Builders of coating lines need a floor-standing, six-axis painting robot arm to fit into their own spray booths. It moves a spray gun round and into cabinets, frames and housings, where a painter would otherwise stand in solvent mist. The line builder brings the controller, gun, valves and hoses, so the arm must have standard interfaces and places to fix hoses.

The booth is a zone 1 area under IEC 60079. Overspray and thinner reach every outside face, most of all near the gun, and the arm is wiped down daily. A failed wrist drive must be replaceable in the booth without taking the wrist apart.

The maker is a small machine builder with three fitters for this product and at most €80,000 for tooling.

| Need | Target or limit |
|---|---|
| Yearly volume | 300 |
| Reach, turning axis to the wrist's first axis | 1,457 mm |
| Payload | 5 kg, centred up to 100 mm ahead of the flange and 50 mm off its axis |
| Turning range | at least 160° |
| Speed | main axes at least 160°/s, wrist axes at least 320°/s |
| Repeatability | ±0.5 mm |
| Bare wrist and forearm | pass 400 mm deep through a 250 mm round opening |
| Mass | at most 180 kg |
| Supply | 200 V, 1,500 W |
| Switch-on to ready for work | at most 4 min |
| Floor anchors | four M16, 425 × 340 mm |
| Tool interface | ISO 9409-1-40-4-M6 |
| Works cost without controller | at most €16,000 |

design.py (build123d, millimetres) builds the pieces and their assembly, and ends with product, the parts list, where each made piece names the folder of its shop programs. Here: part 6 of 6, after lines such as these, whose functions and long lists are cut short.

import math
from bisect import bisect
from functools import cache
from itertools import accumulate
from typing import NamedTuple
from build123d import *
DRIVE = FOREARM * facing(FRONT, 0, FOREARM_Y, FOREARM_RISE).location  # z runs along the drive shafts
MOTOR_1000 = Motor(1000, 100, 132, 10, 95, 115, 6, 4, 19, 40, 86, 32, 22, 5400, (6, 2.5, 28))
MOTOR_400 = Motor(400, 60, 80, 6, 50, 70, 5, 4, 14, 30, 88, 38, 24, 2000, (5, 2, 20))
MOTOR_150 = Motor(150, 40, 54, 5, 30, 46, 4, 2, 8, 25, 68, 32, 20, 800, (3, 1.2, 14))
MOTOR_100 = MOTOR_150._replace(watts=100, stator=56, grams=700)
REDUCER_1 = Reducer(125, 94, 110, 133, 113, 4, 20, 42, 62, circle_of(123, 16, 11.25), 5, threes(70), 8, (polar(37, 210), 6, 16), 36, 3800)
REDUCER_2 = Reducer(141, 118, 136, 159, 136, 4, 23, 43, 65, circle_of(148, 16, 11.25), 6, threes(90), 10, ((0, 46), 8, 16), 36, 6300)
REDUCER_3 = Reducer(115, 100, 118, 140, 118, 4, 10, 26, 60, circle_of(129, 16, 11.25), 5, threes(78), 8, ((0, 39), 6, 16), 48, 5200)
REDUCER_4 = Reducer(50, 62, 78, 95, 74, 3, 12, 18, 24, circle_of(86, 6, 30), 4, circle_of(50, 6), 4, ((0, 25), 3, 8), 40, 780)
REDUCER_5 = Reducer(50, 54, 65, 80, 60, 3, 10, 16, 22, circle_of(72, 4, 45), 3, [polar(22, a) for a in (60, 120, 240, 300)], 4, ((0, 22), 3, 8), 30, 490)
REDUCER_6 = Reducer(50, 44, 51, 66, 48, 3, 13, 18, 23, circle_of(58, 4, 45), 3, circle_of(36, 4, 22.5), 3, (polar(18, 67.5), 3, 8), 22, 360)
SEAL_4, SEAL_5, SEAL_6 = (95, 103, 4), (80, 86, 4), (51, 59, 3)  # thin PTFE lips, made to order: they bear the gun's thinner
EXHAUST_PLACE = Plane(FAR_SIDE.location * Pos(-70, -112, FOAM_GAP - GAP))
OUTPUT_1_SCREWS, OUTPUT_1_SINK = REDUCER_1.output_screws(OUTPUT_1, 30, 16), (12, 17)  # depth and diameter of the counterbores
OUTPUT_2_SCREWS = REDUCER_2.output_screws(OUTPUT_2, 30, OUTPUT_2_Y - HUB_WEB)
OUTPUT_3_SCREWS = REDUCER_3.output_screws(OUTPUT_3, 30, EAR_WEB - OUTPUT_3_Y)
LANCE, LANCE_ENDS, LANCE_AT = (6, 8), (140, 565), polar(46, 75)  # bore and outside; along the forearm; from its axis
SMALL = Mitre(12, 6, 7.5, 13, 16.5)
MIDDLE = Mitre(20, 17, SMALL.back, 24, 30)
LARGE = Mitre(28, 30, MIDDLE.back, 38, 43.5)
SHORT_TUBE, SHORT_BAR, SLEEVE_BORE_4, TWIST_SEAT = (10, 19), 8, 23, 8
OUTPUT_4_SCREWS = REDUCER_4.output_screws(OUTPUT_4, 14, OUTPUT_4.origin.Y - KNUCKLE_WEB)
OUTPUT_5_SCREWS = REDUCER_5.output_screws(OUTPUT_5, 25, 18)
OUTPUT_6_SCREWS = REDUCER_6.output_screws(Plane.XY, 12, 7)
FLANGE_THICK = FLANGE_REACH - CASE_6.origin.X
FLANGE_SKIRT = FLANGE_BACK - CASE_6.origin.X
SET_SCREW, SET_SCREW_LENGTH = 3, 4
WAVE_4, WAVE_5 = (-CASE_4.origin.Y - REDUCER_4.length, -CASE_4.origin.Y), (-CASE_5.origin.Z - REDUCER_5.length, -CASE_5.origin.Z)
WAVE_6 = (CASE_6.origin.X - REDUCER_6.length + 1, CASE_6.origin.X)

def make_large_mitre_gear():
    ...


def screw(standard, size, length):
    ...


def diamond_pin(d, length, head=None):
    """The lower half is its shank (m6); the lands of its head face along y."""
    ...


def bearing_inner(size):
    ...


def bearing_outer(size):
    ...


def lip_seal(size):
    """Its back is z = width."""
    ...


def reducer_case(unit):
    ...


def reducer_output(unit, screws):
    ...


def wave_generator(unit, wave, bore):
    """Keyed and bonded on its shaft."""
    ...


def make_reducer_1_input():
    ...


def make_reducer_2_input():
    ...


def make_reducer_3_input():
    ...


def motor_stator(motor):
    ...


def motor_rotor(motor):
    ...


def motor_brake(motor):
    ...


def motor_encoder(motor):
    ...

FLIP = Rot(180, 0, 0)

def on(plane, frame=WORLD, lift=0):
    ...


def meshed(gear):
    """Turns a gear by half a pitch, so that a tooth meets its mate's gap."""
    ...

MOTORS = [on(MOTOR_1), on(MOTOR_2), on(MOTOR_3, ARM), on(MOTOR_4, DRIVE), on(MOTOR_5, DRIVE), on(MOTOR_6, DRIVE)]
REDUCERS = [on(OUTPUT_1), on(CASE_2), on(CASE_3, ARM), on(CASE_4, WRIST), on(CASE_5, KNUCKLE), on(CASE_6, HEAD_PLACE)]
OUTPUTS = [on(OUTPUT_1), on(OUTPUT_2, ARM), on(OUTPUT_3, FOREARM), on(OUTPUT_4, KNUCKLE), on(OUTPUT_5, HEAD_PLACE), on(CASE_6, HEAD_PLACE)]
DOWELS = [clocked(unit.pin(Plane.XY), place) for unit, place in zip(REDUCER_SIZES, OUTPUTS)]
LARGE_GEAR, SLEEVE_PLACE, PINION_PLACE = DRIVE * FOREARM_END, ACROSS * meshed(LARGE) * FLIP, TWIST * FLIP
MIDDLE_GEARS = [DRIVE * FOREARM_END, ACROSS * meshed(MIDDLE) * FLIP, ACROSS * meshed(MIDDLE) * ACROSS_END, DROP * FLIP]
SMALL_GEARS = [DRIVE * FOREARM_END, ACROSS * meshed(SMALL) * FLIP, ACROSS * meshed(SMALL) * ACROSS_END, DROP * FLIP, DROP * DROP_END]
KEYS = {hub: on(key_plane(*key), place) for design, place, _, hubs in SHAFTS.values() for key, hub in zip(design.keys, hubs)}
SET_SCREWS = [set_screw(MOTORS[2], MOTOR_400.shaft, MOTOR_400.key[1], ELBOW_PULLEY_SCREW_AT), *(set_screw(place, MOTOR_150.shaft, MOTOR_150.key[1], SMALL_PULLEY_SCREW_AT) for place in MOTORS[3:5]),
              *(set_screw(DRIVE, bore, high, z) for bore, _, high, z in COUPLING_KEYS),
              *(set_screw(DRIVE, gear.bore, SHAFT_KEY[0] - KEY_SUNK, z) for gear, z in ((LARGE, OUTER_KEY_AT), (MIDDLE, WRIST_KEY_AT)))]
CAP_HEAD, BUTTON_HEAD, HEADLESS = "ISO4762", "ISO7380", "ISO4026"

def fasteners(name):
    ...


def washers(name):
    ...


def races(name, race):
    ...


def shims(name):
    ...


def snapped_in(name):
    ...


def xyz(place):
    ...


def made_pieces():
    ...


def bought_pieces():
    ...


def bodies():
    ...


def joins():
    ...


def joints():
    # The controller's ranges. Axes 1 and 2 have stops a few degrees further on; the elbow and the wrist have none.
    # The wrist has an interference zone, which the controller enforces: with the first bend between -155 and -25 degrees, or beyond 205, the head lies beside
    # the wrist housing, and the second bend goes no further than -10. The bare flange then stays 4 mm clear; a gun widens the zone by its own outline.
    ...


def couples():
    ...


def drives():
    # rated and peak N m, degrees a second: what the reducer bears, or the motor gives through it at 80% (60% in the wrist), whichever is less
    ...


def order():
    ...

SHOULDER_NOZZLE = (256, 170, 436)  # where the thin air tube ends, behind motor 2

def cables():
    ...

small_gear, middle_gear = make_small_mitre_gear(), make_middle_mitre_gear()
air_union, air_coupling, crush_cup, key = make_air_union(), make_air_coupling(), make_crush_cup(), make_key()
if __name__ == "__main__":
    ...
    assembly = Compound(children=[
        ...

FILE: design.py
        OUTPUTS[5] * Pos(0, 0, FLANGE_SKIRT + SEAL_6[2]) * FLIP * lip_seal(SEAL_6),  # Flange seal-1
        LARGE_GEAR * make_large_mitre_gear(),  # Large mitre gear-1
        *[place * middle_gear for place in MIDDLE_GEARS],  # Middle mitre gear
        *[place * small_gear for place in SMALL_GEARS],  # Small mitre gear
        *[place * part for place, part in races("Large", bearing_outer)],  # Large bearing outer ring
        *[place * part for place, part in races("Large", bearing_inner)],  # Large bearing inner ring
        *[place * part for place, part in races("Plate", bearing_outer)],  # Plate bearing outer ring
        *[place * part for place, part in races("Plate", bearing_inner)],  # Plate bearing inner ring
        *[place * part for place, part in races("Sleeve", bearing_outer)],  # Sleeve bearing outer ring
        *[place * part for place, part in races("Sleeve", bearing_inner)],  # Sleeve bearing inner ring
        *[place * part for place, part in races("Knuckle", bearing_outer)],  # Knuckle bearing outer ring
        *[place * part for place, part in races("Knuckle", bearing_inner)],  # Knuckle bearing inner ring
        *[place * part for place, part in races("Bend", bearing_outer)],  # Bend bearing outer ring
        *[place * part for place, part in races("Bend", bearing_inner)],  # Bend bearing inner ring
        *[place * part for place, part in races("Twist", bearing_outer)],  # Twist bearing outer ring
        *[place * part for place, part in races("Twist", bearing_inner)],  # Twist bearing inner ring
        *[place * part for place, part in races("Middle", bearing_outer)],  # Middle bearing outer ring
        *[place * part for place, part in races("Middle", bearing_inner)],  # Middle bearing inner ring
        *[place * part for place, part in races("Small", bearing_outer)],  # Small bearing outer ring
        *[place * part for place, part in races("Small", bearing_inner)],  # Small bearing inner ring
        *[place * part for place, part in shims("Large shim")],  # Large shim
        *[place * part for place, part in shims("Middle shim")],  # Middle shim
        *[place * part for place, part in shims("Small shim")],  # Small shim
        *[place * part for place, part in shims("Sleeve shim")],  # Sleeve shim
        *[place * part for place, part in shims("Twist shim")],  # Twist shim
        snapped_in("Large"),  # Large snap ring-1
        snapped_in("Sleeve"),  # Sleeve snap ring-1
        snapped_in("Bend"),  # Bend snap ring-1
        snapped_in("Twist"),  # Twist snap ring-1
        *[place * key for place in KEYS.values()],  # Key
        *[place * screw(HEADLESS, SET_SCREW, SET_SCREW_LENGTH) for place in SET_SCREWS],  # Set screw

        *[place * motor_stator(MOTOR_1000) for place in MOTORS[:2]],  # Large motor stator
        *[place * motor_rotor(MOTOR_1000) for place in MOTORS[:2]],  # Large motor rotor
        *[place * motor_brake(MOTOR_1000) for place in MOTORS[:2]],  # Large motor brake
        *[place * motor_encoder(MOTOR_1000) for place in MOTORS[:2]],  # Large motor encoder
        MOTORS[2] * motor_stator(MOTOR_400),  # Elbow motor stator-1
        MOTORS[2] * motor_rotor(MOTOR_400),  # Elbow motor rotor-1
        MOTORS[2] * motor_brake(MOTOR_400),  # Elbow motor brake-1
        MOTORS[2] * motor_encoder(MOTOR_400),  # Elbow motor encoder-1
        *[place * motor_stator(MOTOR_150) for place in MOTORS[3:5]],  # Bend motor stator
        *[place * motor_rotor(MOTOR_150) for place in MOTORS[3:5]],  # Bend motor rotor
        *[place * motor_brake(MOTOR_150) for place in MOTORS[3:5]],  # Bend motor brake
        *[place * motor_encoder(MOTOR_150) for place in MOTORS[3:5]],  # Bend motor encoder
        MOTORS[5] * motor_stator(MOTOR_100),  # Twist motor stator-1
        MOTORS[5] * motor_rotor(MOTOR_100),  # Twist motor rotor-1
        MOTORS[5] * motor_brake(MOTOR_100),  # Twist motor brake-1
        MOTORS[5] * motor_encoder(MOTOR_100),  # Twist motor encoder-1

        REDUCERS[0] * reducer_case(REDUCER_1),  # Reducer 1 case-1
        OUTPUTS[0] * reducer_output(REDUCER_1, OUTPUT_1_SCREWS),  # Reducer 1 output-1
        REDUCERS[0] * make_reducer_1_input(),  # Reducer 1 input-1
        REDUCERS[1] * reducer_case(REDUCER_2),  # Reducer 2 case-1
        OUTPUTS[1] * reducer_output(REDUCER_2, OUTPUT_2_SCREWS),  # Reducer 2 output-1
        REDUCERS[1] * make_reducer_2_input(),  # Reducer 2 input-1
        REDUCERS[2] * reducer_case(REDUCER_3),  # Reducer 3 case-1
        OUTPUTS[2] * reducer_output(REDUCER_3, OUTPUT_3_SCREWS),  # Reducer 3 output-1
        REDUCERS[2] * make_reducer_3_input(),  # Reducer 3 input-1
        REDUCERS[3] * reducer_case(REDUCER_4),  # Reducer 4 case-1
        OUTPUTS[3] * reducer_output(REDUCER_4, OUTPUT_4_SCREWS),  # Reducer 4 output-1
        REDUCERS[3] * meshed(LARGE) * wave_generator(REDUCER_4, WAVE_4, LARGE.bore),  # Reducer 4 input-1
        REDUCERS[4] * reducer_case(REDUCER_5),  # Reducer 5 case-1
        OUTPUTS[4] * reducer_output(REDUCER_5, OUTPUT_5_SCREWS),  # Reducer 5 output-1
        REDUCERS[4] * wave_generator(REDUCER_5, WAVE_5, MIDDLE.bore),  # Reducer 5 input-1
        REDUCERS[5] * reducer_case(REDUCER_6),  # Reducer 6 case-1
        OUTPUTS[5] * reducer_output(REDUCER_6, OUTPUT_6_SCREWS),  # Reducer 6 output-1
        REDUCERS[5] * meshed(SMALL) * wave_generator(REDUCER_6, WAVE_6, TWIST_SEAT),  # Reducer 6 input-1
        *[DOWELS[k] * diamond_pin(*REDUCER_1.dowel[1:]) for k in (0, 2)],  # Reducer dowel
        DOWELS[1] * diamond_pin(*REDUCER_2.dowel[1:]),  # Shoulder dowel-1
        *[place * diamond_pin(*REDUCER_4.dowel[1:]) for place in DOWELS[3:]],  # Wrist dowel

        *[place * part for place, part in fasteners("Floor screw")],  # Floor screw
        *[place * part for place, part in fasteners("Side cover screw")],  # Side cover screw
        *[place * part for place, part in fasteners("Front cover screw")],  # Front cover screw
        *[place * part for place, part in fasteners("Entry screw")],  # Entry screw
        *[place * part for place, part in fasteners("Bracket screw")],  # Bracket screw
        *[place * part for place, part in fasteners("Earth screw")],  # Earth screw
        *[place * part for place, part in fasteners("Socket screw")],  # Socket screw
        *[place * part for place, part in fasteners("Base board screw")],  # Base board screw
        *[place * part for place, part in fasteners("Exhaust screw")],  # Exhaust screw
        *[place * part for place, part in fasteners("Holder screw")],  # Holder screw
        *[place * part for place, part in fasteners("Outer ring screw")],  # Outer ring screw
        *[place * part for place, part in fasteners("Case 1 screw")],  # Case 1 screw
        *[place * part for place, part in fasteners("Inner ring screw")],  # Inner ring screw
        *[place * part for place, part in fasteners("Stop screw")],  # Stop screw
        *[place * part for place, part in fasteners("Output 1 screw")],  # Output 1 screw
        *[place * part for place, part in fasteners("Large motor screw")],  # Large motor screw
        *[place * part for place, part in fasteners("Lid screw")],  # Lid screw
        *[place * part for place, part in fasteners("Test plug")],  # Test plug
        *[place * part for place, part in fasteners("Case 2 screw")],  # Case 2 screw
        *[place * part for place, part in fasteners("Cup screw")],  # Cup screw
        *[place * part for place, part in fasteners("Shoulder screw")],  # Shoulder screw
        *[place * part for place, part in fasteners("Output 2 screw")],  # Output 2 screw
        *[place * part for place, part in fasteners("Case 3 screw")],  # Case 3 screw
        *[place * part for place, part in fasteners("Elbow motor screw")],  # Elbow motor screw
        *[place * part for place, part in fasteners("Motor cap screw")],  # Motor cap screw
        *[place * part for place, part in fasteners("Elbow cap screw")],  # Elbow cap screw
        *[place * part for place, part in fasteners("Elbow idler screw")],  # Elbow idler screw
        *[place * part for place, part in fasteners("Pulley screw")],  # Pulley screw
        *[place * part for place, part in fasteners("Output 3 screw")],  # Output 3 screw
        *[place * part for place, part in fasteners("Forearm cap screw")],  # Forearm cap screw
        *[place * part for place, part in fasteners("Blanking screw")],  # Blanking screw
        *[place * part for place, part in fasteners("Tube screw")],  # Tube screw
        *[place * part for place, part in fasteners("Plate screw")],  # Plate screw
        *[place * part for place, part in fasteners("Slide screw")],  # Slide screw
        *[place * part for place, part in fasteners("Clip screw")],  # Clip screw
        *[place * part for place, part in fasteners("Bridge screw")],  # Bridge screw
        *[place * part for place, part in fasteners("Small motor screw")],  # Small motor screw
        *[place * part for place, part in fasteners("Arm board screw")],  # Arm board screw
        *[place * part for place, part in fasteners("Wrist screw")],  # Wrist screw
        *[place * part for place, part in fasteners("Case 4 screw")],  # Case 4 screw
        *[place * part for place, part in fasteners("Output 4 screw")],  # Output 4 screw
        *[place * part for place, part in fasteners("Case 5 screw")],  # Case 5 screw
        *[place * part for place, part in fasteners("Knuckle cover screw")],  # Knuckle cover screw
        *[place * part for place, part in fasteners("Output 5 screw")],  # Output 5 screw
        *[place * part for place, part in fasteners("Case 6 screw")],  # Case 6 screw
        *[place * part for place, part in fasteners("Flange screw")],  # Flange screw
        *[place * part for place, part in fasteners("Crush screw")],  # Crush screw
        *[place * part for place, part in fasteners("Hub clip screw")],  # Hub clip screw
        *[place * part for place, part in fasteners("Beam clip screw")],  # Beam clip screw
        *[place * part for place, part in fasteners("Elbow clip screw")],  # Elbow clip screw
        *[place * part for place, part in fasteners("Bonding screw")],  # Bonding screw
        *[place * part for place, part in fasteners("Eye plug")],  # Eye plug
        *[place * part for place, part in fasteners("Motor socket screw")],  # Motor socket screw
        *[place * part for place, part in fasteners("Base plug")],  # Base plug
        *[place * part for place, part in fasteners("Cup plug")],  # Cup plug
        *[place * part for place, part in fasteners("Hub plug")],  # Hub plug
        *[place * part for place, part in fasteners("Wrist plug")],  # Wrist plug
        *[place * part for place, part in fasteners("Knuckle plug")],  # Knuckle plug
        *[place * part for place, part in fasteners("Head plug")],  # Head plug
        *[place * part for place, part in washers("Output 1 screw")],  # Output 1 washer
        *[place * part for place, part in washers("Output 2 screw")],  # Output 2 washer
        *[place * part for place, part in washers("Output 3 screw")],  # Output 3 washer
        *[place * part for place, part in washers("Slide screw")],  # Slide washer
    ])

    product = {
        "name": "Six-axis painting robot",
        "yearly": 300,
        "pieces": made_pieces() | bought_pieces(),
        "bodies": bodies(),
        "joins": joins(),
        "joints": joints(),
        "couples": couples(),
        "drives": drives(),
        "tools": [{"on": "Tool flange-1", "at": xyz(OUTPUTS[5] * Pos(0, 0, FLANGE_THICK)), "payload_kg": 5}],
        # Rails, all from the controller's cabinet through the supply plug:
        # 200 V three-phase from six servo amplifiers behind a 10 A breaker: motors 1 and 2 (5.7 A, peak 17 A, 4 x 1.5 mm2, two contacts a phase), motor 3 (2.6 A, peak 8.5 A, 4 x 0.75 mm2), motors 4 to 6 (1.6 A, peak 5 A, 4 x 0.35 mm2).
        # 24 V, 2.5 A from the brake relays, fused: one pair in each motor's cable.
        # 5 V, 1 A from the amplifiers' encoder inputs: to the board in the base for encoders 1 to 3, and by "encoders 4 to 6" to the board in the forearm.
        # 3.6 V, 0.3 mA from the battery: to both boards, which pass it alone to the encoders' battery pins, so the encoders can warn when it runs down.
        # Apart from these, by their own cable and gland: the exhaust unit's two switches, on intrinsically safe barriers. Nothing else is live until the purge is over.
        # The stop buttons, booth door and purge switches open two contactors in series in the cabinet; the brakes then close.
        # Earth goes to its screw in the base, and by each motor's cable to the link that carries it; the covers are bonded by their screws' masked seats, and the belt case by its strap.
        "cables": cables(),
        "order": order(),
        "show": [
            {"move": {"turn": -40, "shoulder": 30, "elbow": 15, "first bend": 30}, "seconds": 1.2},
            {"move": {"turn": 50, "second bend": -50, "twist": 90}, "seconds": 1.4},
            {"move": {"shoulder": 55, "elbow": 20, "first bend": 45}, "seconds": 0.7},
            {"move": {"turn": -45, "second bend": 45, "twist": -90}, "seconds": 1.4},
            {"move": {"turn": 0, "shoulder": 0, "elbow": 0, "first bend": 0, "second bend": 0, "twist": 0}, "seconds": 1.3},
        ],
        "stands": False,
        "mounted": ["Base-1"],
        "spec": {
            "grams": 160000,
            "volts": 200,
            "watts": 1500,
            "mates": [["Tool flange-1", "PCD 40"]],
            # purge air, 100 litres a minute for 3 minutes: from the lance's end in the wrist housing, and the tube's end in the far shoulder cover, back to the exhaust unit
            "flows": [{"of": "air", "bar": 0.05, "in": xyz(nozzle), "out": xyz(on(EXHAUST_PLACE) * Pos(0, 0, 10)), "bore": 4} for nozzle in (DRIVE * Pos(*LANCE_AT, LANCE_ENDS[1] - 1), Pos(SHOULDER_NOZZLE))],
        },
    }
